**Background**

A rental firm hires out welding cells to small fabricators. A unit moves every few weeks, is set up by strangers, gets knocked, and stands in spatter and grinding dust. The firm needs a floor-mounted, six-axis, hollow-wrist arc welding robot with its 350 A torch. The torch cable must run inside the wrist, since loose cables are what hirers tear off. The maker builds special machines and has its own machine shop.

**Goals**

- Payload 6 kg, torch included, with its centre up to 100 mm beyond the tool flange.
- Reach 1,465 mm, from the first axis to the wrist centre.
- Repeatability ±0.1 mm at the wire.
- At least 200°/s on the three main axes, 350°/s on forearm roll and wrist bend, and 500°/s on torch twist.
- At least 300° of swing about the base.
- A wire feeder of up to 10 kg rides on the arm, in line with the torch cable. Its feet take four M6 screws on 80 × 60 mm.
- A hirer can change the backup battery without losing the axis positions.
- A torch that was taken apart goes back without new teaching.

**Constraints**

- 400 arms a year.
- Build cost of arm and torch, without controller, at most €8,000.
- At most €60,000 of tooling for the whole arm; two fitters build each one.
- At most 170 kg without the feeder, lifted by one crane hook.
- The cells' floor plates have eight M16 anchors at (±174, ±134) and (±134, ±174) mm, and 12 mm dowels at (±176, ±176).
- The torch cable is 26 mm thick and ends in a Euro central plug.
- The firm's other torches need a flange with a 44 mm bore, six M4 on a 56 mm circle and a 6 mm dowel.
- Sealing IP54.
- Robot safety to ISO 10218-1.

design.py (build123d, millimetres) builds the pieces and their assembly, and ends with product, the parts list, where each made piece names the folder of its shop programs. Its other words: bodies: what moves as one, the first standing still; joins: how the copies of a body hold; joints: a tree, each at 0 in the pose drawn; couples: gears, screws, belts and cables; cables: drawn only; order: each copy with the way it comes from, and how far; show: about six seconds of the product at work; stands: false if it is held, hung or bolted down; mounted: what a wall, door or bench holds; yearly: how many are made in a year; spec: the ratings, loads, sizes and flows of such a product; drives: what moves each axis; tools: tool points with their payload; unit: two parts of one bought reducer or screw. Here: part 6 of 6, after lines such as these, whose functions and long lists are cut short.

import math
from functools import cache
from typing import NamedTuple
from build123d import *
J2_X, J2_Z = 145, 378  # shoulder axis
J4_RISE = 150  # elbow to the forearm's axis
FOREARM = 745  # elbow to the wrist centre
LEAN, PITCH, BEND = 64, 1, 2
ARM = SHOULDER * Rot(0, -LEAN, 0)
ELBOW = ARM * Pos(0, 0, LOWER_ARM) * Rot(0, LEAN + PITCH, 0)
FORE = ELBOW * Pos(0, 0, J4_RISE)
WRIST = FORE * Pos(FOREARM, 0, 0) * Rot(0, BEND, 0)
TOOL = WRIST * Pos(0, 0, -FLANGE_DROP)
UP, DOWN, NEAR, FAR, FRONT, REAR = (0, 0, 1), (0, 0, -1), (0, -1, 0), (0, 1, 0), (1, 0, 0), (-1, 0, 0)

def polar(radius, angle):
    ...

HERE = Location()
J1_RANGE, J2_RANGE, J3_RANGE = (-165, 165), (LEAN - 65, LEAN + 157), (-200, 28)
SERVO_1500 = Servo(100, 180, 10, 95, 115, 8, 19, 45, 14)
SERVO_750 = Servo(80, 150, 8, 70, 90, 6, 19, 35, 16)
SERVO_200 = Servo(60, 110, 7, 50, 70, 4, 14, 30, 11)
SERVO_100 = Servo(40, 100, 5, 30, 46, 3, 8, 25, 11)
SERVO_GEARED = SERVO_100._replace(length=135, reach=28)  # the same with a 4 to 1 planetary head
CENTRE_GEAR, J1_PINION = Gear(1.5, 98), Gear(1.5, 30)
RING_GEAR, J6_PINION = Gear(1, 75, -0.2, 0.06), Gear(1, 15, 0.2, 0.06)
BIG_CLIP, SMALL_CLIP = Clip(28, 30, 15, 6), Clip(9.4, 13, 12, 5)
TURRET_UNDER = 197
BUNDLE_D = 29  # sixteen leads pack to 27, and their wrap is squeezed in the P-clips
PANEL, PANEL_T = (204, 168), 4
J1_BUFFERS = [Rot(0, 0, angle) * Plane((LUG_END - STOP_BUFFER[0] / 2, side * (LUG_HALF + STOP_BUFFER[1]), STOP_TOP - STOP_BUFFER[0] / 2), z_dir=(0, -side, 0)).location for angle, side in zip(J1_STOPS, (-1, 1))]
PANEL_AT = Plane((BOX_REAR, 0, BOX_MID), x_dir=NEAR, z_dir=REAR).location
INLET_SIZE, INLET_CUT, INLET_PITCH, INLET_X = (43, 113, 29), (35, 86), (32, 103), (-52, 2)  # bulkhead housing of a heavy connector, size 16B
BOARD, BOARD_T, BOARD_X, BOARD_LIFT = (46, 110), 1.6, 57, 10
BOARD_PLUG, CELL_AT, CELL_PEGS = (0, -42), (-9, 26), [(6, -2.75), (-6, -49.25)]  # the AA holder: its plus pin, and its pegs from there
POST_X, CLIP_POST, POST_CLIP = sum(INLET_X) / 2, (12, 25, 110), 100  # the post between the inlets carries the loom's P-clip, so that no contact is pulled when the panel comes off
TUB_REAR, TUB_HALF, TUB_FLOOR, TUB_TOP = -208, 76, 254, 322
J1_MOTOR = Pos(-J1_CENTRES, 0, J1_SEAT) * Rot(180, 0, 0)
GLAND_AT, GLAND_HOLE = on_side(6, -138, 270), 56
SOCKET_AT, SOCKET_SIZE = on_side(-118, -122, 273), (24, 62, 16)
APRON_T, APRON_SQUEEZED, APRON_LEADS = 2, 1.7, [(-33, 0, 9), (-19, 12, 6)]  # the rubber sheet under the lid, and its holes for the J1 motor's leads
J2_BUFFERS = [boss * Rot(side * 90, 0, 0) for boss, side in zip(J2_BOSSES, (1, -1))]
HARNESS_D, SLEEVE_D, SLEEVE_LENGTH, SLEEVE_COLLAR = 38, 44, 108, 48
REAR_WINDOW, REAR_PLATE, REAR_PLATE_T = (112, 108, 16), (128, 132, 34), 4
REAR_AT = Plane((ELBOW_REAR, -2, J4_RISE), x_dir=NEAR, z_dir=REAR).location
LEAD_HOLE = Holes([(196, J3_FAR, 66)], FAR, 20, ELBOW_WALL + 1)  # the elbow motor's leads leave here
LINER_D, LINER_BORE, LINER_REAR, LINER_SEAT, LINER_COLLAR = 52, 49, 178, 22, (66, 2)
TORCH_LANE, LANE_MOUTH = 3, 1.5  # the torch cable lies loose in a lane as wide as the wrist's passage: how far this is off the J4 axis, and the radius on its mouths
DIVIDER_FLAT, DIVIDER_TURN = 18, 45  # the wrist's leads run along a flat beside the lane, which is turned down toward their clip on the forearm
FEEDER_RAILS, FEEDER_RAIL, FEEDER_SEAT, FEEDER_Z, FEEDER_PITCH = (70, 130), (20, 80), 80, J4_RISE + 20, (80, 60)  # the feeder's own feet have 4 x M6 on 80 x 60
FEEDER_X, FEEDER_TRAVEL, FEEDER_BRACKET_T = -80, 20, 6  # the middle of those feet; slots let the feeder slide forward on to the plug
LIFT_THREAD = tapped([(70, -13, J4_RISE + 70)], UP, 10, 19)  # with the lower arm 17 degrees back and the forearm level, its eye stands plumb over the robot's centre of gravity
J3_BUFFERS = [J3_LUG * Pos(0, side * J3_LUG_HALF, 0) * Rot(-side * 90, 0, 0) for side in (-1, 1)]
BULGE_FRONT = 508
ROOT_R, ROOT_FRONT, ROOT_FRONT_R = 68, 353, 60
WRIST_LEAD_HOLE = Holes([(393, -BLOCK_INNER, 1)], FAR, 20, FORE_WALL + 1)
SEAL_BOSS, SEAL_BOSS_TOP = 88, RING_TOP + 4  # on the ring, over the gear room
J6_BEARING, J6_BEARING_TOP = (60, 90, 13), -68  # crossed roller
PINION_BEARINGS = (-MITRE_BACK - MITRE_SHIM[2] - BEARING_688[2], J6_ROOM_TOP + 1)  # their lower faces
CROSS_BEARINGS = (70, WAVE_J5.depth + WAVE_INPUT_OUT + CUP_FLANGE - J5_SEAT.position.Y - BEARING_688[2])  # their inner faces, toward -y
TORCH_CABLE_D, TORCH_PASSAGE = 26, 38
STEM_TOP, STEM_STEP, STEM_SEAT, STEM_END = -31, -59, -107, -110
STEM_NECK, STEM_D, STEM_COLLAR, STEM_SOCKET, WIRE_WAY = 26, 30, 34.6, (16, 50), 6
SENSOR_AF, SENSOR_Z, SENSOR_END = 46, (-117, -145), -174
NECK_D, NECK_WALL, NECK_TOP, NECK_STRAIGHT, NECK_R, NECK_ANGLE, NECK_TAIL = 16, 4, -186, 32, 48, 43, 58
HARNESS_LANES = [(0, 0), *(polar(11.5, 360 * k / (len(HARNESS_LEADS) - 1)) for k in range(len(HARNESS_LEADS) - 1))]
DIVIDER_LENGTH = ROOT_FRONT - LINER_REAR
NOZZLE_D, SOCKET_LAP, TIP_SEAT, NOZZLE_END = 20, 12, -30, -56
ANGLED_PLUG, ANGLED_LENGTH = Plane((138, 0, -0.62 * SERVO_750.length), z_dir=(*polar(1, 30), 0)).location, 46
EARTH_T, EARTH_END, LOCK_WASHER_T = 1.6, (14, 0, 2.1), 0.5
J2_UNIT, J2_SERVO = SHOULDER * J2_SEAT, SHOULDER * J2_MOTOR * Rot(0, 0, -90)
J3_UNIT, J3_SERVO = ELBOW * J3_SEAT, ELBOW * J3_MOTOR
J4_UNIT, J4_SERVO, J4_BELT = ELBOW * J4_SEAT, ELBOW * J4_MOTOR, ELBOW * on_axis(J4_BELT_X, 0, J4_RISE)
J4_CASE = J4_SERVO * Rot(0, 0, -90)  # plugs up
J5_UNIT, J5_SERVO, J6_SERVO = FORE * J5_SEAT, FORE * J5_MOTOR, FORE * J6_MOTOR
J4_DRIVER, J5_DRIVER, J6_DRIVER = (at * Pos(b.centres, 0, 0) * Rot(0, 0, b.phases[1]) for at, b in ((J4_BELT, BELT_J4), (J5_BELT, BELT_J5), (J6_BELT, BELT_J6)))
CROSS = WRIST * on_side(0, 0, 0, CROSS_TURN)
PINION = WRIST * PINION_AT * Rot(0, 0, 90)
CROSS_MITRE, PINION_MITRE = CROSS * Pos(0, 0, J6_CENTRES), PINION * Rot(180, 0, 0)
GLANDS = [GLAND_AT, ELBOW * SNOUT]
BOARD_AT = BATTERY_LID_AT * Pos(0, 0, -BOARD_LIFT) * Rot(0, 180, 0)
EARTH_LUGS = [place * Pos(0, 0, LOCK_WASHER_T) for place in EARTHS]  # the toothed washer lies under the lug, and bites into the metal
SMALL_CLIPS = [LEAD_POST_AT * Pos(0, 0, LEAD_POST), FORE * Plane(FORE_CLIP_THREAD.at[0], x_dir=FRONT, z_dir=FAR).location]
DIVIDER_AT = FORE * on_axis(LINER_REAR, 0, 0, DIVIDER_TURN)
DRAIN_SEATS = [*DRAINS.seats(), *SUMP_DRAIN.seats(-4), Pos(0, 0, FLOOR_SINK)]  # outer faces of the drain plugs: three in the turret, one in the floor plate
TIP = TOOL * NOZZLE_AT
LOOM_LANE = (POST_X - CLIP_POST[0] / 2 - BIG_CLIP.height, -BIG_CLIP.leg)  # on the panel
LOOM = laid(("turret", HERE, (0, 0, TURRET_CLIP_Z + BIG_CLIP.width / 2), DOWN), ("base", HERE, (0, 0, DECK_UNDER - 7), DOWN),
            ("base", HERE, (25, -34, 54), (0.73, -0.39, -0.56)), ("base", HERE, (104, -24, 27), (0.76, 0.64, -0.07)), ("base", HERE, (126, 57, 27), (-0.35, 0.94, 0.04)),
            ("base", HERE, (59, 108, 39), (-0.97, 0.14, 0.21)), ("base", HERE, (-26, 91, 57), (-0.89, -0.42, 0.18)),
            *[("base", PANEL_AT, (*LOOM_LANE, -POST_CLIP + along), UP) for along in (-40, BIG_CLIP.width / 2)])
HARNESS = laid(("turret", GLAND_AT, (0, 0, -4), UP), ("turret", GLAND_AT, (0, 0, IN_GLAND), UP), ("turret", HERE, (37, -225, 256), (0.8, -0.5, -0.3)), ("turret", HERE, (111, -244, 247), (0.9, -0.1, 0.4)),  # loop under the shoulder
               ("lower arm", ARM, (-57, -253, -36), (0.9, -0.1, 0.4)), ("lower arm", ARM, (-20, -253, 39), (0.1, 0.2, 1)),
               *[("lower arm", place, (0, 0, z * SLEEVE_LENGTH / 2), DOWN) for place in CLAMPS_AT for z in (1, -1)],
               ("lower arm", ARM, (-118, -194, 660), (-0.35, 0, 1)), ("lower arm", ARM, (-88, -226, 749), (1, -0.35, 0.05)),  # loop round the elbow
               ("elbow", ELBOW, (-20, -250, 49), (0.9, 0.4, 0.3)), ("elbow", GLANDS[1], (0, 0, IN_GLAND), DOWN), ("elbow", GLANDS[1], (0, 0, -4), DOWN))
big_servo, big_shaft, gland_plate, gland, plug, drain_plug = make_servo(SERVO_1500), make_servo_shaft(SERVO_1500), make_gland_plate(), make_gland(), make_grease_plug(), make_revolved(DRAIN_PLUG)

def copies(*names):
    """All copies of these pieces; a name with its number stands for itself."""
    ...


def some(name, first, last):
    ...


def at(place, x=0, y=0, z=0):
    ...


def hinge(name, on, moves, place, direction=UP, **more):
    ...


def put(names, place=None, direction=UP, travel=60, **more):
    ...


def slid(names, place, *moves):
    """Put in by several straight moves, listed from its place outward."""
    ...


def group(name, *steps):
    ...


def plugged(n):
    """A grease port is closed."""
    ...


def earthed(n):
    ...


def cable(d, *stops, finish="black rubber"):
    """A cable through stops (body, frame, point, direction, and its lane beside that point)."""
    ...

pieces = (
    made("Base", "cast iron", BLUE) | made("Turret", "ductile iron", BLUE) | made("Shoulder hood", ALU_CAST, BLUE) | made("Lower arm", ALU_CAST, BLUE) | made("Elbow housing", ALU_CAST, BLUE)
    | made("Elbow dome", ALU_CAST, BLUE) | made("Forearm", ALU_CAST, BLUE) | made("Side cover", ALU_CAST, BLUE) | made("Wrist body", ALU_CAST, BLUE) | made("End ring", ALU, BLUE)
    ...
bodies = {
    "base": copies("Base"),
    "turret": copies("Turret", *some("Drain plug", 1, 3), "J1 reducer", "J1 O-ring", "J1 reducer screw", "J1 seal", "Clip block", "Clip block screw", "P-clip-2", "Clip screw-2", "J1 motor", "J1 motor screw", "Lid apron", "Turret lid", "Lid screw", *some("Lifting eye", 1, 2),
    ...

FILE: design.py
order = [  # hood, dome, side cover, wrist cap, end ring, rear plate, gland plates, panel and battery lid go on with liquid gasket, which is not drawn
    put("Base"), put("Stop block", HERE), put("Stop screw", HERE), *[put(f"Stop buffer-{n}", seat) for n, seat in enumerate(J1_BUFFERS, 1)], put(["Face O-ring-1", "Outlet O-ring"], HERE),
    put("Outlet ring", HERE, FAR), put("Outlet plug", HERE, FAR), *earthed(3),
    group("turret",
          put("Turret"), *[put(f"Drain plug-{n}", seat) for n, seat in enumerate(DRAIN_SEATS[:3], 1)], put("J1 seal", HERE, DOWN, 80),
          group("J1 reducer", put(["J1 reducer", "J1 carrier", "J1 input hub"]), put("J1 O-ring", in_place="opened"), put("Centre gear", HERE), put("Centre gear screw", HERE)),
          put("@J1 reducer", HERE, DOWN, 80), put("J1 reducer screw", HERE, DOWN),
          group("J1 motor", put(["J1 motor", "J1 motor shaft"]), put("J1 pinion", HERE, DOWN), put("Pinion washer", HERE, DOWN), put("Pinion screw", HERE, DOWN)),
          *plugged(1), *earthed(2), put("Pilot O-ring-1", HERE, UP, 80), put("@J1 motor", HERE, UP, 150), put("J1 motor screw", HERE, UP, 220)),
    put("@turret", HERE, UP, 100), put("J1 carrier screw", HERE, DOWN, 190),
    group("cable tube", put("Cable tube"), put("Tube grommet-1", HERE, DOWN, 30)), put("Face O-ring-2", HERE, DOWN, 150), put("@cable tube", HERE, DOWN, 280), put("Tube screw", HERE, DOWN, 160), put("Tube grommet-2", HERE, UP, 100),
    group("turret clip", put("Clip block"), put("P-clip-2", HERE, FAR), put("Clip screw-2", HERE, FAR)), slid("@turret clip", HERE, (0, 0, 80), (0, -160, 0)), put("Clip block screw", HERE, UP, 220),
    *[put(f"Arm buffer-{n}", seat, UP, 25) for n, seat in enumerate(J2_BUFFERS, 1)],
    group("J2 reducer", put(["J2 reducer", "J2 output"]), put("J2 O-ring", in_place="opened")),
    put("@J2 reducer", HERE, NEAR, 130), put("J2 reducer screw", HERE, NEAR, 130),
    group("J2 motor", put(["J2 motor", "J2 motor shaft"]), put("J2 input gear", HERE, NEAR), put("J2 draw screw", HERE, NEAR)),
    put("Pilot O-ring-2", HERE, FAR, 150), put("@J2 motor", HERE, FAR, 280), put("J2 motor screw", HERE, FAR, 250), *plugged(2),
    put("Shoulder hood", HERE, FAR, 130), put("Hood screw", HERE, FAR, 210),
    put("Lid apron", in_place="opened"), put("Turret lid", HERE, UP, 160), put("Lid screw", HERE, UP, 160), put(some("Lifting eye", 1, 2), HERE, UP, 160), put("Feeder socket", SOCKET_AT), put("Socket screw", SOCKET_AT),
    put("Gland plate-1", GLAND_AT), put(some("Gland screw", 1, 4), GLAND_AT), put("Gland-1", GLAND_AT), put("Harness insert-1", GLAND_AT),
    group("lower arm", put("Lower arm"), put(["Face O-ring-3", "Hub O-ring"], HERE, FAR, 100), *[put(f"Arm buffer-{n}", ARM * seat, UP, 25) for n, seat in enumerate(J3_BUFFERS, 3)], *earthed(4)),
    put("@lower arm", HERE, NEAR, 200), put("Shoulder washer", HERE, NEAR, 80), put("Shoulder screw", HERE, NEAR, 120), *plugged(3),

    group("elbow",
          put("Elbow housing"), put("Elbow grommet", HERE, FAR, 20), put("Lifting eye-3", ELBOW),
          group("J3 reducer", put(["J3 reducer", "J3 output"]), put("J3 O-ring", in_place="opened")),
          put("@J3 reducer", HERE, NEAR, 80), put("J3 reducer screw", HERE, NEAR, 70),
          group("J3 motor", put(["J3 motor", "J3 motor shaft"]), put("J3 input gear", HERE, NEAR), put("J3 draw screw", HERE, NEAR)),
          put("J3 pilot O-ring", HERE, FAR, 80), put("@J3 motor", HERE, FAR, 150), put("J3 motor screw", HERE, FAR, 190), *plugged(4),
          group("J4 reducer", put(["J4 reducer", "J4 output", "J4 input shaft"]), put("J4 pulley", ELBOW, REAR), put("J4 pulley screw", ELBOW, REAR)),
          put("@J4 reducer", ELBOW, FRONT, 120), put("J4 reducer screw", ELBOW, FRONT),
          group("J4 motor", put(["J4 motor", "J4 motor shaft"]), put("J4 motor plate", ELBOW, FRONT), put("J4 motor screw", ELBOW, REAR, 130), put("J4 motor pulley", ELBOW, FRONT), put("Long set screw-1", J4_DRIVER, FRONT, 30)),
          put("@J4 motor", HERE, NEAR, 100), put("J4 belt", in_place="wound"), put("J4 plate screw", ELBOW, REAR, 160)),
    put("@elbow", HERE, FAR, 230), put("Elbow washer", HERE, NEAR, 80), put("Elbow screw", HERE, NEAR, 100), *plugged(5),
    group("forearm",
          put("Forearm"), put("Forearm grommet", HERE, FAR, 20), put("J4 liner", FORE, REAR), put("Cable divider", FORE, REAR, 190), put("Root dowel", FORE, REAR, 20),
          put(["J5 reducer", "J5 output", "J5 input shaft"], HERE, FAR, 80), put("J5 reducer screw", HERE, FAR),
          group("wrist body", put("Wrist body"), put("J6 top seal", WRIST, DOWN), put("Wrist O-ring", HERE, NEAR), *plugged(6)), put("@wrist body", HERE, FAR), put("Wrist screw", HERE, FAR, 140),
          group("cross shaft", put("Cross shaft"), put(["Bearing 6800 outer ring-1", "Bearing 6800 inner ring-1"], HERE, FAR), put("Mitre shim-1", HERE, FAR),
                put("Shaft key-1", CROSS, FRONT, 10), put("Mitre gear-1", HERE, FAR), put("Mitre set screw-1", CROSS_MITRE, FRONT, 20), put("Mitre lock screw-1", CROSS_MITRE, FAR, 20)),
          put("@cross shaft", HERE, FAR, 220), put("Cross shaft seal", HERE, NEAR),
          group("bearing cup", put("Bearing cup"), put(["Bearing 688 outer ring", "Bearing 688 inner ring"], HERE, NEAR)), put("@bearing cup", HERE, NEAR), put("J5 pulley", HERE, NEAR), put("J5 pulley screw", HERE, NEAR),
          put("Pulley spacer", HERE, NEAR), put("Shaft key-2", CROSS, FRONT, 10),
          slid(["Bearing F688 outer ring", "Bearing F688 inner ring"], WRIST, (0, 0, 4.2), (0, 100, 0)), put("Mitre shim-2", HERE, FAR, 100),
          group("mitre gear", put("Mitre gear-2"), put("Mitre lock screw-2", PINION_MITRE, FAR, 20)), put("@mitre gear", HERE, FAR, 130),  # this screw is tightened last, with the shaft turned a quarter
          group("pinion shaft", put("Pinion shaft"), put(["Bearing 6800 outer ring-2", "Bearing 6800 inner ring-2"], WRIST, UP, 70)),
          put("@pinion shaft", WRIST, DOWN, 80), slid("Shaft key-3", WRIST, (0, 0, 14), (0, 100, 0)), put("Mitre set screw-2", HERE, FAR, 110), put("Wrist cap", HERE, FAR, 100), put("Cap screw", HERE, FAR, 100),
          group("tool flange", put("Tool flange"), put("Flange dowel", TOOL, DOWN, 30)),  # pressed in while the flange lies on the press's table
          group("J6 bearing", put("End ring"), put("J6 seal", WRIST, DOWN), put(["J6 bearing outer ring", "J6 bearing inner ring"], WRIST), put("@tool flange", WRIST, DOWN), put("Flange liner", WRIST), put("Ring gear", WRIST), put("Ring gear screw", WRIST),
                put("Gear spring", WRIST), put("Scissor gear", WRIST), put("Scissor screw", WRIST)),  # the scissor gear is laid on the free springs, wound up until its pin holes meet, and pinned
          put("@J6 bearing", WRIST, DOWN), put("Ring screw", WRIST, DOWN), *plugged(7),  # the fitter's pin is drawn out through this port before it is closed
          put("J6 pulley", HERE, NEAR), put("Long set screw-2", CROSS, FRONT, 70)),
    put("@forearm", FORE, FRONT, 130), put("Root washer", FORE, FRONT, 200), put("Root screw", FORE, FRONT, 260), put("Hole plug", FORE, FRONT, 20), put("Lead clip-2", HERE, FAR), put("Lead clip screw-2", HERE, FAR),
    *[step for axis, n in (("J5", 1), ("J6", 2)) for step in (
        group(f"{axis} motor", put([f"{axis} motor", f"{axis} motor shaft"]), put(f"Wrist motor plate-{n}", HERE, NEAR), put(some("Wrist motor screw", 4 * n - 3, 4 * n), HERE, FAR, 160), put(f"Wrist motor pulley-{n}", HERE, NEAR),
              put(f"Short set screw-{n}", (J5_DRIVER, J6_DRIVER)[n - 1], FRONT, 30)),
        put(f"@{axis} motor", HERE, NEAR, 180), put(f"{axis} belt", in_place="wound"), put(some("Wrist plate screw", 3 * n - 2, 3 * n), HERE, NEAR))],
    put("Side cover", HERE, NEAR), put("Cover screw", HERE, NEAR),
    group("dome", put("Elbow dome"), put("Gland plate-2", GLANDS[1]), put(some("Gland screw", 5, 8), GLANDS[1]), put("Gland-2", GLANDS[1]), put("Harness insert-4", GLANDS[1])),
    put("@dome", HERE, NEAR, 120), put("Dome screw", HERE, NEAR, 110),
    group("rear plate", put("Rear plate"), put("Lead post", ELBOW, FRONT), put("Lead clip-1", ELBOW, FRONT), put("Lead clip screw-1", ELBOW, FRONT), *earthed(5)),
    put("@rear plate", ELBOW, REAR), put("Rear plate screw", ELBOW, REAR), put("Torch inlet", ELBOW, REAR), put("Torch inlet screw", ELBOW, REAR), put("Feeder bracket", HERE, FAR), put("Feeder bracket screw", HERE, FAR),
    *[put(name, HERE, NEAR) for n in (1, 2) for name in (f"Harness sleeve-{2 * n - 1}", f"Harness insert-{n + 1}", f"Harness sleeve-{2 * n}")], put("Harness clamp", HERE, NEAR), put("Clamp screw", HERE, NEAR, 80),
    group("panel", put("Connector panel"), put(["Power inlet", "Signal inlet"], PANEL_AT), put("Inlet screw", PANEL_AT), *earthed(1),
          put("Clip post", PANEL_AT, DOWN), put("Post screw", PANEL_AT), put("P-clip-1", HERE, FAR), put("Clip screw-1", HERE, FAR)),
    put("@panel", PANEL_AT, UP, 150), put("Panel screw", PANEL_AT), group("floor plate", put("Floor plate"), put("Drain plug-4", HERE, DOWN, 20)), put("@floor plate", HERE, DOWN), put("Floor screw", HERE, DOWN),
    group("battery", put("Battery lid"), put("Lid label", PANEL_AT, UP, 30), put("Standoff", PANEL_AT, DOWN), put("Battery board", PANEL_AT, DOWN), put("Board screw", PANEL_AT, DOWN)), put("@battery", PANEL_AT), put("Battery lid screw", PANEL_AT),
    put("Torch adapter", TOOL, DOWN, 30), put("Adapter screw", TOOL, DOWN), put("Bracket dowel", TOOL, DOWN, 30), put("Torch bracket", TOOL, DOWN, 30), put("Bracket screw", TOOL, DOWN, 100),
    put("Holder dowel", TOOL, FRONT, 20), put("Torch holder", TOOL, FRONT), put("Holder screw", TOOL, REAR),
    group("torch",
          put("Torch stem"), put("Sensor nut", TOOL, UP, 100), put("Stem bush", TOOL, UP, 90), put("Stem sleeve", TOOL), put(["Torch dowel-1", "Neck O-ring-2"], TOOL, DOWN, 30),
          put(["Shock sensor", "Sensor boot", "Upper boot band", "Lower boot band"], TOOL, DOWN, 30),
          group("neck clamp", put("Neck clamp"), put("Torch dowel-2", TOOL, UP, 20), put("Torch dowel-3", TOOL, FAR, 20)), put("@neck clamp", TOOL, DOWN, 30),
          group("neck", put("Swan neck"), put("Tip holder", TIP, DOWN, 30), put("Neck sleeve", along="Swan neck-1"), put("Contact tip", TIP, DOWN, 30), put(["Nozzle bush", "Nozzle bush liner", "Nozzle bush shell"], TIP, DOWN), put("Gas nozzle", TIP, DOWN)),
          put("Neck O-ring-1", TOOL, DOWN, 30), put("@neck", TOOL, DOWN, 30), put("Neck pinch screw-1", TOOL, FAR), put("Neck pinch screw-2", TOOL, NEAR)),
    put("@torch", TOOL, DOWN, 85), put("Torch pin", TOOL, FAR, 30), put("Holder pinch screw", TOOL, NEAR),
    group("cable plug", put("Cable plug"), put("Plug O-ring", in_place="opened")), put("@cable plug", TOOL, UP, 200), put("Cable lock screw", TOOL, NEAR, 30)]

EARTH_GREEN = "#7fb51f plastic"
TORCH_WAY = [("elbow", ELBOW * REAR_AT, (-2, 0, REAR_PLATE_T - 22), DOWN), ("elbow", ELBOW, (LINER_REAR - 12, 0, J4_RISE), FRONT), ("forearm", DIVIDER_AT, (-TORCH_LANE, 0, DIVIDER_LENGTH + 2), UP), ("forearm", FORE, (ROOT_FRONT + 60, 10, 0), (1, 0.05, 0)),
             ("forearm", FORE, (BULGE_FRONT, 10, 8), (1, 0, 0.35)), ("forearm", FORE, (FOREARM - 96, 3, 68), (1, 0, -0.05)),  # a free bow, which gives J5 all its slack, so that the cable is not drawn through J4
             ("wrist", WRIST, (0, 0, SEAL_BOSS_TOP), DOWN), ("flange", TOOL, (0, 0, STEM_TOP), DOWN)]
SENSOR_HOSE = [("flange", TOOL, (22, 26, -54), (0.7, -0.4, -1)), ("flange", TOOL, (36, 18, -86), (0.35, -0.2, -1)), ("flange", TOOL, (46, 12, -122), (0.2, -0.15, -1))]
SENSOR_LOOP = [("flange", TOOL, (45, 12, -142), (-0.2, 0, -1)), ("flange", TOOL, (25, 4, -167), (-0.7, -0.7, -0.2))]


def in_lane(places, x=0, y=0, direction=UP):
    return [(body, place, (x, y, 0), direction) for body, place in places]


def from_inlet(which, x, y):
    """From the power (0) or signal (1) inlet through the P-clip on the panel, round the drum, up the J1 cable tube and through the P-clip in the turret, in lane x, y."""
    clipped = (PANEL_AT.inverse() * LOOM[-1][1] * Pos(x, y, 0)).position
    return [("base", PANEL_AT, (INLET_X[which] + clipped.X - LOOM_LANE[0], clipped.Y, PANEL_T - 20), DOWN), *in_lane(LOOM[::-1], x, y, DOWN)]


def to_elbow(which, x, y, hole):
    """On through the turret and the harness to the elbow's dome, by that hole of each insert."""
    return [*from_inlet(which, x, y), ("turret", HERE, (x, y - 26, 301 + y / 4), NEAR), *in_lane(HARNESS, *HARNESS_LANES[hole])]


def to_wrist(which, x, y, lane, k):
    """On under the J4 motor to a clip, in a loose loop that winds up as J4 turns, along the divider's flat, and through a second clip into the forearm."""
    (a, b), on_flat, hole = polar(2.7, 90 * k + 45), (DIVIDER_FLAT + 2.2, 4.1 * (-0.5, 1.5, 0.5, -1.5)[k]), FORE * WRIST_LEAD_HOLE.seats()[0]
    clips = [[(body, clip, (sense * along, SMALL_CLIP.leg - sense * a, SMALL_CLIP.height + b), (sense, 0, 0)) for along in (-8, 8)] for body, clip, sense in zip(("elbow", "forearm"), SMALL_CLIPS, (-1, 1))]
    return [*to_elbow(which, x, y, lane), ("elbow", ELBOW, (74 + 4 * k, -104, 110), (-0.1, 1, -0.1)), *clips[0], ("elbow", ELBOW, (102, 34 + b, 118 + a), FRONT), ("elbow", ELBOW, (134, b, 122 + a), (0.4, -1, 0.3)),
            *[("forearm", DIVIDER_AT, (*on_flat, along), UP) for along in (-4, DIVIDER_LENGTH - 1)], *clips[1], ("forearm", hole, (*polar(3.5, 90 * k), 0), DOWN), ("forearm", hole, (*polar(3.5, 90 * k), -8), DOWN)]


def to_gusset(which, x, y, lane, beside, over):
    """On down the elbow housing's gusset, and out through its grommet."""
    hole = ELBOW * LEAD_HOLE.seats()[0]
    return [*to_elbow(which, x, y, lane), ("elbow", ELBOW, (80 + 2 * over, -104, 110 + beside), (0.1, 1, -0.1)), ("elbow", ELBOW, (100, beside - 22, 102 + over), (0.7, 0.8, -0.4)), ("elbow", ELBOW, (160, beside - 8, 68 + over), (1, 0.2, -0.2)),
            ("elbow", hole, (beside, over, -8), UP), ("elbow", hole, (beside, over, 2), UP)]


def plug(body, place, s, which, direction):
    """Where a lead that runs in that direction meets a motor's power (0) or encoder (1) plug."""
    middle = (s.frame / 2 - 1 + s.plug / 2, 0, (-0.62, -0.9)[which] * s.length)
    return body, place, [m - d * h * s.plug for m, d, h in zip(middle, direction, (0.5, 0.7, 0.6))], direction


# Supply: everything comes from the controller's cabinet, which holds the six drives with their overload trips, the contactors and the two-channel stop circuit that cuts them.
#   The contactors cut only the drives' power input: their control supply, and with it the encoders' 5 V, stays on in an emergency stop.
#   The stop circuit opens the brake relays at the same time, so that the brakes close and hold the arm.
#   200 V three-phase from each axis' drive, with earth: J1, J2 30 A peak (4 x 2.5 mm2) on the Power inlet's 40 A poles, J3 15 A (4 x 1.5) on its 16 A poles, J4 5 A (4 x 0.5) and J5, J6 3 A (4 x 0.3)
#     on its 10 A poles; from there to each motor's power plug.
#   24 V, 3 A from the cabinet's brake relays, on 10 A poles with one return: one pair in each power lead; the brakes close without it.
#   5 V, 1 A and a serial pair from each drive: Signal inlet to each motor's encoder plug.
#   3.6 V, 0.3 mA from the cell on the Battery board: to the Signal inlet, and on in the encoder leads, to keep the turn counts.
#   48 V, 6 A and its tacho pair from the welding supply: Signal inlet to the Feeder socket. The feeder stands on its bracket behind the elbow, on insulating feet; its lead, wire, gas and current hang from a boom above.
#   24 V, 20 mA from the stop circuit: Signal inlet to the pigtail of the Torch inlet, on inside the torch cable, to the Shock sensor.
#   Welding current, 350 A, wire and gas: from the feeder's socket by the Torch inlet, the torch cable and its clamped plug to the Torch stem, and across the face that the Sensor nut draws tight.
#   Earth: Power inlet to the Earth lugs on the Connector panel, the Base, the Turret, the Lower arm and the Rear plate, and by the fourth core of each power lead to its motor and the link that this is screwed to.
# All leads are torsion-rated robot leads of fine strands in thin ETFE, which is why they are so slim; the torch cable is a hollow-wrist one that bears the twist of J4 and J6 together.
# The loom is drawn in with its contacts crimped on, and these are then clicked into the plugs' bodies, which don't pass the glands and the rubber inserts.
# The wrist's four leads part at in-line plugs under the dome, so that the J4 belt comes off over the liner's end; each is drawn in one length
cables = [
    cable(9, *from_inlet(0, -9, 1), ("turret", HERE, (*APRON_LEADS[0][:2], TUB_TOP), UP), plug("turret", J1_MOTOR, SERVO_1500, 0, DOWN)),  # J1 power and brake
    cable(6, *from_inlet(1, -6, 8), ("turret", HERE, (*APRON_LEADS[1][:2], TUB_TOP), UP), ("turret", HERE, (-8, 3, 402), UP), plug("turret", J1_MOTOR, SERVO_1500, 1, REAR)),  # J1 encoder
    cable(9, *from_inlet(0, 7.5, 5), ("turret", HERE, (43, 7, 289), FRONT), ("turret", HERE, (112, 9, 300), (1, 0.3, 0.3)), ("turret", HERE, (J2_X, 58, 320), FAR), plug("turret", J2_SERVO, SERVO_1500, 0, DOWN)),  # J2 power and brake
    cable(6, *from_inlet(1, 2, 10), ("turret", HERE, (32, 17, 289), FRONT), ("turret", HERE, (118, 26, 288), (1, 0.3, 0.2)), ("turret", HERE, (172, 72, 314), (0.2, 1, 0.1)), ("turret", HERE, (178, 114, 320), FAR), plug("turret", J2_SERVO, SERVO_1500, 1, NEAR)),  # J2 encoder
    cable(7, *from_inlet(1, -7, -7), ("turret", HERE, (-18, -42, 293), (-0.3, -1, 0)), ("turret", HERE, (-54, -72, 286), REAR), ("turret", HERE, (-90, -74, 277), REAR), ("turret", SOCKET_AT, (0, 0, -18), UP), ("turret", SOCKET_AT, (0, 0, -8), UP)),  # feeder
    cable(7, *to_gusset(0, -0.5, -10, 0, 0, -3.5), ("elbow", ELBOW, (204, 72, 80), (0.5, 0.6, 0.6)), ("elbow", ELBOW, (236, 86, 92), (1, 0.1, -0.2)), ("elbow", ELBOW, (254, 82, 64), (-0.1, -0.2, -1)), ("elbow", ELBOW, (228, 75, 44), (-1, -0.1, -0.3)), ("elbow", J3_SERVO * ANGLED_PLUG, (0, 0, ANGLED_LENGTH), DOWN)),  # J3 power and brake
    cable(5, *to_gusset(1, 5.5, -9.5, 3, 2.5, 3), ("elbow", ELBOW, (208, 82, 60), (0.6, 0.7, -0.3)), ("elbow", ELBOW, (232, 100, 25), DOWN), ("elbow", ELBOW, (178, 104, -13), REAR), plug("elbow", J3_SERVO, SERVO_750, 1, REAR), finish="#0c6a48 rubber"),  # J3 encoder
    cable(6, *to_elbow(0, 9.5, -3.5, 1), ("elbow", ELBOW, (98, -113, 158), (0.1, 0, 1)), plug("elbow", J4_CASE, SERVO_200, 0, NEAR)),  # J4 power and brake
    cable(5, *to_elbow(1, 1, -3.5, 6), ("elbow", ELBOW, (80, -112, 156), (-0.3, 0.2, 1)), plug("elbow", J4_CASE, SERVO_200, 1, NEAR)),  # J4 encoder
    cable(4, *to_wrist(0, -3.5, -2.5, 2, 0), ("forearm", FORE, (411, -48, 22), (0.6, 0, 1)), ("forearm", FORE, (432, -44, 42), (1, 0, 0.4)), plug("forearm", J5_SERVO, SERVO_100, 0, NEAR)),  # J5 power and brake
    cable(4, *to_wrist(1, -2.5, 1.5, 4, 1), ("forearm", FORE, (405, -47, 22), (0.3, 0.2, 1)), ("forearm", FORE, (426, -24, 44), (1, 0.6, 0.3)), plug("forearm", J5_SERVO, SERVO_100, 1, NEAR)),  # J5 encoder
    cable(4, *to_wrist(0, 1.5, 1.5, 5, 2), ("forearm", FORE, (390, -50, 22), (-0.4, 0, 1)), plug("forearm", J6_SERVO, SERVO_GEARED, 0, NEAR)),  # J6 power and brake
    cable(4, *to_wrist(1, -1.5, 5.5, 7, 3), ("forearm", FORE, (386, -47, 20), (-0.5, 0, 1)), ("forearm", FORE, (380, -16, 48), (0, 1, 0.4)), plug("forearm", J6_SERVO, SERVO_GEARED, 1, NEAR)),  # J6 encoder
    cable(4, *to_gusset(1, 5, -1, 8, -3, 3), ("elbow", ELBOW, (170, 64, 68), REAR), ("elbow", ELBOW, (20, 62, 58), (-1, -0.1, -0.1)), ("elbow", ELBOW, (-76, 44, 44), (-1, -0.3, 0)), ("elbow", ELBOW, (-104, 24, 76), (0.2, -0.2, 1)),
          ("elbow", ELBOW, (-58, 20, 117), (1, 0.1, 0.6)), ("elbow", ELBOW, (10, 36, 146), (1, 0, 0.2)), ("elbow", ELBOW, (30, 17, J4_RISE), NEAR)),  # stop circuit, round the elbow to the torch inlet
    cable(TORCH_CABLE_D, *TORCH_WAY),  # torch cable: current, wire and gas; its plug seals in the stem's socket
    cable(4, *[("flange", TOOL, (0, 0, z), DOWN) for z in (STEM_TOP - STEM_SOCKET[1], NECK_TOP - NECK_STRAIGHT)], *[("flange", TIP, (0, 0, z), DOWN) for z in (NECK_TAIL, TIP_SEAT + 6)], finish="steel"),  # wire liner; the gas flows round it
    cable(3, *TORCH_WAY[:-1], ("flange", TOOL, (0, 17.4, -16), DOWN), ("flange", TOOL, (1, 17.4, STEM_TOP), (0.25, 0.05, -1)), *SENSOR_HOSE,
          *SENSOR_LOOP, ("flange", TOOL, (25, -11, SENSOR_Z[1] + 1), UP)),  # shock sensor: in the torch cable's jacket as far as the flange
    cable(13, *SENSOR_HOSE),  # spatter sleeve over it
    cable(9, *SENSOR_LOOP, finish="grey rubber"),  # and over its loop
    cable(BUNDLE_D, *in_lane(LOOM[:2])),  # PTFE wrap, through the turret's P-clip and the tube; in the drum the leads lie loose, in grease
    cable(BUNDLE_D, *[("base", LOOM[-1][1], (0, 0, z), UP) for z in (-2 * BIG_CLIP.width, 0)]),  # wrap in the panel's P-clip
    cable(HARNESS_D, *in_lane(HARNESS[1:-1])),  # fabric sleeve over the arm's leads, pinched with each insert
    cable(3, ("base", BOARD_AT, (*BOARD_PLUG, BOARD_T + 6), UP), ("base", PANEL_AT, (66, -30, -80), (0, 0.6, -1)), ("base", PANEL_AT, (58, 20, -100), (-0.3, 1, 0)), ("base", PANEL_AT, (28, 44, -66), (-0.5, 0, 1)),
          ("base", PANEL_AT, (INLET_X[1] + 10, 30, PANEL_T - 20), UP), finish="red plastic"),  # battery pair, with a loop that lets the lid come 150 out
    cable(3.5, ("base", PANEL_AT, (INLET_X[0], 20, PANEL_T - 20), DOWN), ("base", PANEL_AT, (-38, 22, -31), FRONT), ("base", PANEL_AT, (POST_X, 27, -17), (0, 0.3, 1)), ("base", EARTH_LUGS[0], EARTH_END, REAR), finish=EARTH_GREEN),  # earth of the panel
    cable(3.5, ("base", PANEL_AT, (INLET_X[0], 36, PANEL_T - 20), DOWN), ("base", HERE, (-215, 30, 134), (0.3, -1, -0.2)), ("base", HERE, (-232, 0, 112), (-0.6, -0.6, -0.6)), ("base", HERE, (-236, -30, 52), (0.5, -0.2, -1)),
          ("base", HERE, (-180, -26, 46), (1, 0, 0.4)), ("base", HERE, (-152, -30, 92), (0.3, -0.1, 1)), ("base", EARTH_LUGS[2], EARTH_END, REAR), finish=EARTH_GREEN),  # earth of the base, with slack for the panel
    cable(3.5, *to_elbow(0, 5, -5, 9)[:-7], ("lower arm", ARM, (-60, -196, 300), (0, 0.5, 1)), ("lower arm", EARTH_LUGS[3], EARTH_END, REAR), finish=EARTH_GREEN),  # earth of the lower arm
    cable(3.5, ("lower arm", EARTH_LUGS[3], EARTH_END, FRONT), ("lower arm", ARM, (-64, -199, 308), NEAR), *in_lane(HARNESS[-7:], *HARNESS_LANES[9]), ("elbow", ELBOW, (72, -104, 112), (-0.1, 1, 0)), ("elbow", ELBOW, (60, -45, 107), FAR),
          ("elbow", EARTH_LUGS[4], EARTH_END, REAR), finish=EARTH_GREEN),  # and on from there to the elbow
    cable(3.5, *from_inlet(0, -2.5, 11.5), ("turret", HERE, (4, 27, 293), (0.6, 0.8, 0)), ("turret", HERE, (10, 40, 274), DOWN), ("turret", EARTH_LUGS[1], EARTH_END, REAR), finish=EARTH_GREEN)]  # earth of the turret


product = {
    "name": "Six-axis hollow-wrist arc welding robot", "yearly": 400, "pieces": pieces, "bodies": bodies,
    "joins": [["J1 seal-1", "Turret-1", "press"], ["J6 seal-1", "End ring-1", "press"], ["J6 top seal-1", "Wrist body-1", "press"], ["Cross shaft seal-1", "J5 input shaft-1", "press"], ["J4 liner-1", "Forearm-1", "press"], ["Cable divider-1", "J4 liner-1", "press"],
              ["Flange dowel-1", "Tool flange-1", "press"], ["Root dowel-1", "Forearm-1", "press"], *[[f"Bracket dowel-{n}", "Torch adapter-1", "press"] for n in (1, 2)], ["Torch pin-1", "Torch holder-1", "press"],
              *[[f"Torch dowel-{n}", piece, "press"] for n, piece in ((1, "Torch stem-1"), (2, "Neck clamp-1"), (3, "Neck clamp-1"))],
              *[[f"Holder dowel-{n}", "Torch bracket-1", "press"] for n in (1, 2)], ["Elbow grommet-1", "Elbow housing-1", "snap"], ["Forearm grommet-1", "Forearm-1", "snap"],
              *[[plug, "Forearm-1", "snap"] for plug in copies("Hole plug")], *[[f"Tube grommet-{n}", "Cable tube-1", "press"] for n in (1, 2)],
              ["Bearing 6800 outer ring-1", "J5 input shaft-1", "glue"], ["Bearing 6800 inner ring-1", "Cross shaft-1", "press"], ["Bearing 688 inner ring-1", "Cross shaft-1", "press"],  # glue: retaining compound, against creep
              ["Bearing 6800 outer ring-2", "Wrist body-1", "glue"], ["Bearing 6800 inner ring-2", "Pinion shaft-1", "press"],
              *[[f"Shaft key-{n}", "Cross shaft-1", "press"] for n in (1, 2)],
              ["Bearing F688 outer ring-1", "Wrist body-1", "glue"], ["Bearing F688 inner ring-1", "Pinion shaft-1", "press"],
              ["Stem bush-1", "Torch stem-1", "glue"], ["Stem sleeve-1", "Torch stem-1", "glue"], ["Torch holder-1", "Stem bush-1", "clamp"], ["Neck clamp-1", "Swan neck-1", "clamp"], ["Neck clamp-1", "Shock sensor-1", "clamp"],  # glue: epoxy
              ["Torch stem-1", "Cable plug-1", "clamp"], ["Harness insert-1", "Gland-1", "press"], ["Harness insert-4", "Gland-2", "press"],
              ["Lid label-1", "Battery lid-1", "glue"], *[[f"Drain plug-{n}", "Turret-1", "glue"] for n in (1, 2, 3)], ["Drain plug-4", "Floor plate-1", "glue"],
              ["Tip holder-1", "Swan neck-1", "solder"]],  # silver-brazed with a flame at 650 C, not soft-soldered
    "joints": [hinge("J1", "base", "turret", Pos(0, 0, TURRET_UNDER - 9), range=list(J1_RANGE)),
               hinge("J2", "turret", "lower arm", J2_UNIT * Pos(0, 0, 9), DOWN, range=list(J2_RANGE)),
               hinge("J3", "lower arm", "elbow", J3_UNIT * Pos(0, 0, 9), DOWN, range=list(J3_RANGE)),
               hinge("J4", "elbow", "forearm", J4_UNIT * Pos(0, 0, 9), range=[-180, 180]),
               hinge("J5", "forearm", "wrist", J5_UNIT * Pos(0, 0, 9), range=[-90 - BEND - 120, -90 - BEND + 120]),
               hinge("J6", "wrist", "flange", WRIST * Pos(0, 0, J6_BEARING_TOP - J6_BEARING[2] / 2), range=[-200, 200]),
               hinge("J1 input", "turret", "J1 input", Pos(0, 0, TURRET_UNDER)), hinge("J1 rotor", "turret", "J1 rotor", J1_MOTOR, DOWN),
               hinge("J2 rotor", "turret", "J2 rotor", J2_SERVO, DOWN), hinge("J3 rotor", "elbow", "J3 rotor", J3_SERVO, DOWN),
               hinge("J4 input", "elbow", "J4 input", J4_UNIT), hinge("J4 rotor", "elbow", "J4 rotor", J4_SERVO),
               hinge("J5 input", "forearm", "J5 input", J5_UNIT), hinge("J5 rotor", "forearm", "J5 rotor", J5_SERVO, DOWN),
               hinge("pinion shaft", "wrist", "pinion shaft", PINION * Pos(0, 0, PINION_BEARINGS[1] + 2.5)),
               hinge("cross shaft", "wrist", "cross shaft", CROSS * Pos(0, 0, CROSS_BEARINGS[0] + 2.5), DOWN),  # its bearings sit in the J5 input shaft, on the same axis
               hinge("J6 rotor", "forearm", "J6 rotor", J6_SERVO, DOWN)],
    "couples": [{"follows": "J1 input", "drive": "J1", "ratio": -32.54, "between": ["J1 input hub-1", "J1 carrier-1"], "unit": True},
                {"follows": "J1 rotor", "drive": "J1 input", "ratio": -CENTRE_GEAR.teeth / J1_PINION.teeth, "between": ["J1 pinion-1", "Centre gear-1"]},
                {"follows": "J2 rotor", "drive": "J2", "ratio": 126, "between": ["J2 input gear-1", "J2 output-1"], "unit": True},
                {"follows": "J3 rotor", "drive": "J3", "ratio": -126, "between": ["J3 input gear-1", "J3 output-1"], "unit": True},
                {"follows": "J4 input", "drive": "J4", "ratio": -50, "between": ["J4 input shaft-1", "J4 output-1"], "unit": True},
                {"follows": "J4 rotor", "drive": "J4 input", "between": ["J4 motor pulley-1", "J4 pulley-1"], "belt": "J4 belt-1"},
                {"follows": "J5 input", "drive": "J5", "ratio": -50, "between": ["J5 input shaft-1", "J5 output-1"], "unit": True},
                {"follows": "J5 rotor", "drive": "J5 input", "between": ["Wrist motor pulley-1", "J5 pulley-1"], "belt": "J5 belt-1"},
                {"follows": "pinion shaft", "drive": "J6", "ratio": -RING_GEAR.teeth / J6_PINION.teeth, "between": ["Pinion shaft-1", "Ring gear-1"]},
                {"follows": "cross shaft", "drive": "pinion shaft", "ratio": -1, "between": ["Mitre gear-1", "Mitre gear-2"]},
                {"follows": "J6 rotor", "drive": "cross shaft", "between": ["Wrist motor pulley-2", "J6 pulley-1"], "belt": "J6 belt-1"}],  # this rotor also turns 2 to 1 with J5, which the controller adds
    "drives": [{"joint": axis, "by": [f"{axis} motor-1", f"{axis} motor shaft-1"], "rated": rated, "peak": peak, "speed": speed, "brake": True, **({"with": "J5"} if axis == "J6" else {})}
               for axis, rated, peak, speed in (("J1", 400, 1200, 240), ("J2", 412, 1029, 230), ("J3", 240, 612, 230), ("J4", 34, 98, 430), ("J5", 16, 34, 430), ("J6", 9, 20, 630))],
    "tools": [{"on": "Tool flange-1", "at": at(TOOL), "payload_kg": 6}],
    "cables": cables,
    "order": order,
    "show": [{"move": {"J2": 75, "J3": -62, "J5": -13}, "seconds": 1.4},
             {"move": {"J1": -35, "J4": 25, "J6": 120}, "seconds": 0.9},
             {"move": {"J1": 35, "J4": -25, "J6": -100}, "seconds": 2.2, "steady": True},
             {"move": {"J1": 0, "J2": 50, "J3": -70, "J4": 0, "J5": -70, "J6": 0}, "seconds": 0.9},
             {"move": {"J2": 0, "J3": 0, "J5": 0}, "seconds": 1.2}],
    "stands": False, "mounted": ["Base-1"],
    "spec": {"grams": 152000,
             "loads": [{"on": "Feeder bracket-1", "newtons": 100, "way": list(DOWN), "at": at(ELBOW, FEEDER_X, FEEDER_SEAT, FEEDER_Z)},  # a wire feeder of up to 10 kg
                       {"on": "Elbow housing-1", "newtons": 1600, "way": list(UP), "at": at(ELBOW, *LIFT_THREAD.at[0])}],  # the robot on the crane
             "flows": [{"of": "argon", "bar": 0.3, "in": at(TOOL, 0, 0, STEM_TOP - 2), "out": at(TIP, 5, 0, NOZZLE_END + 2), "bore": 1.8}]}}
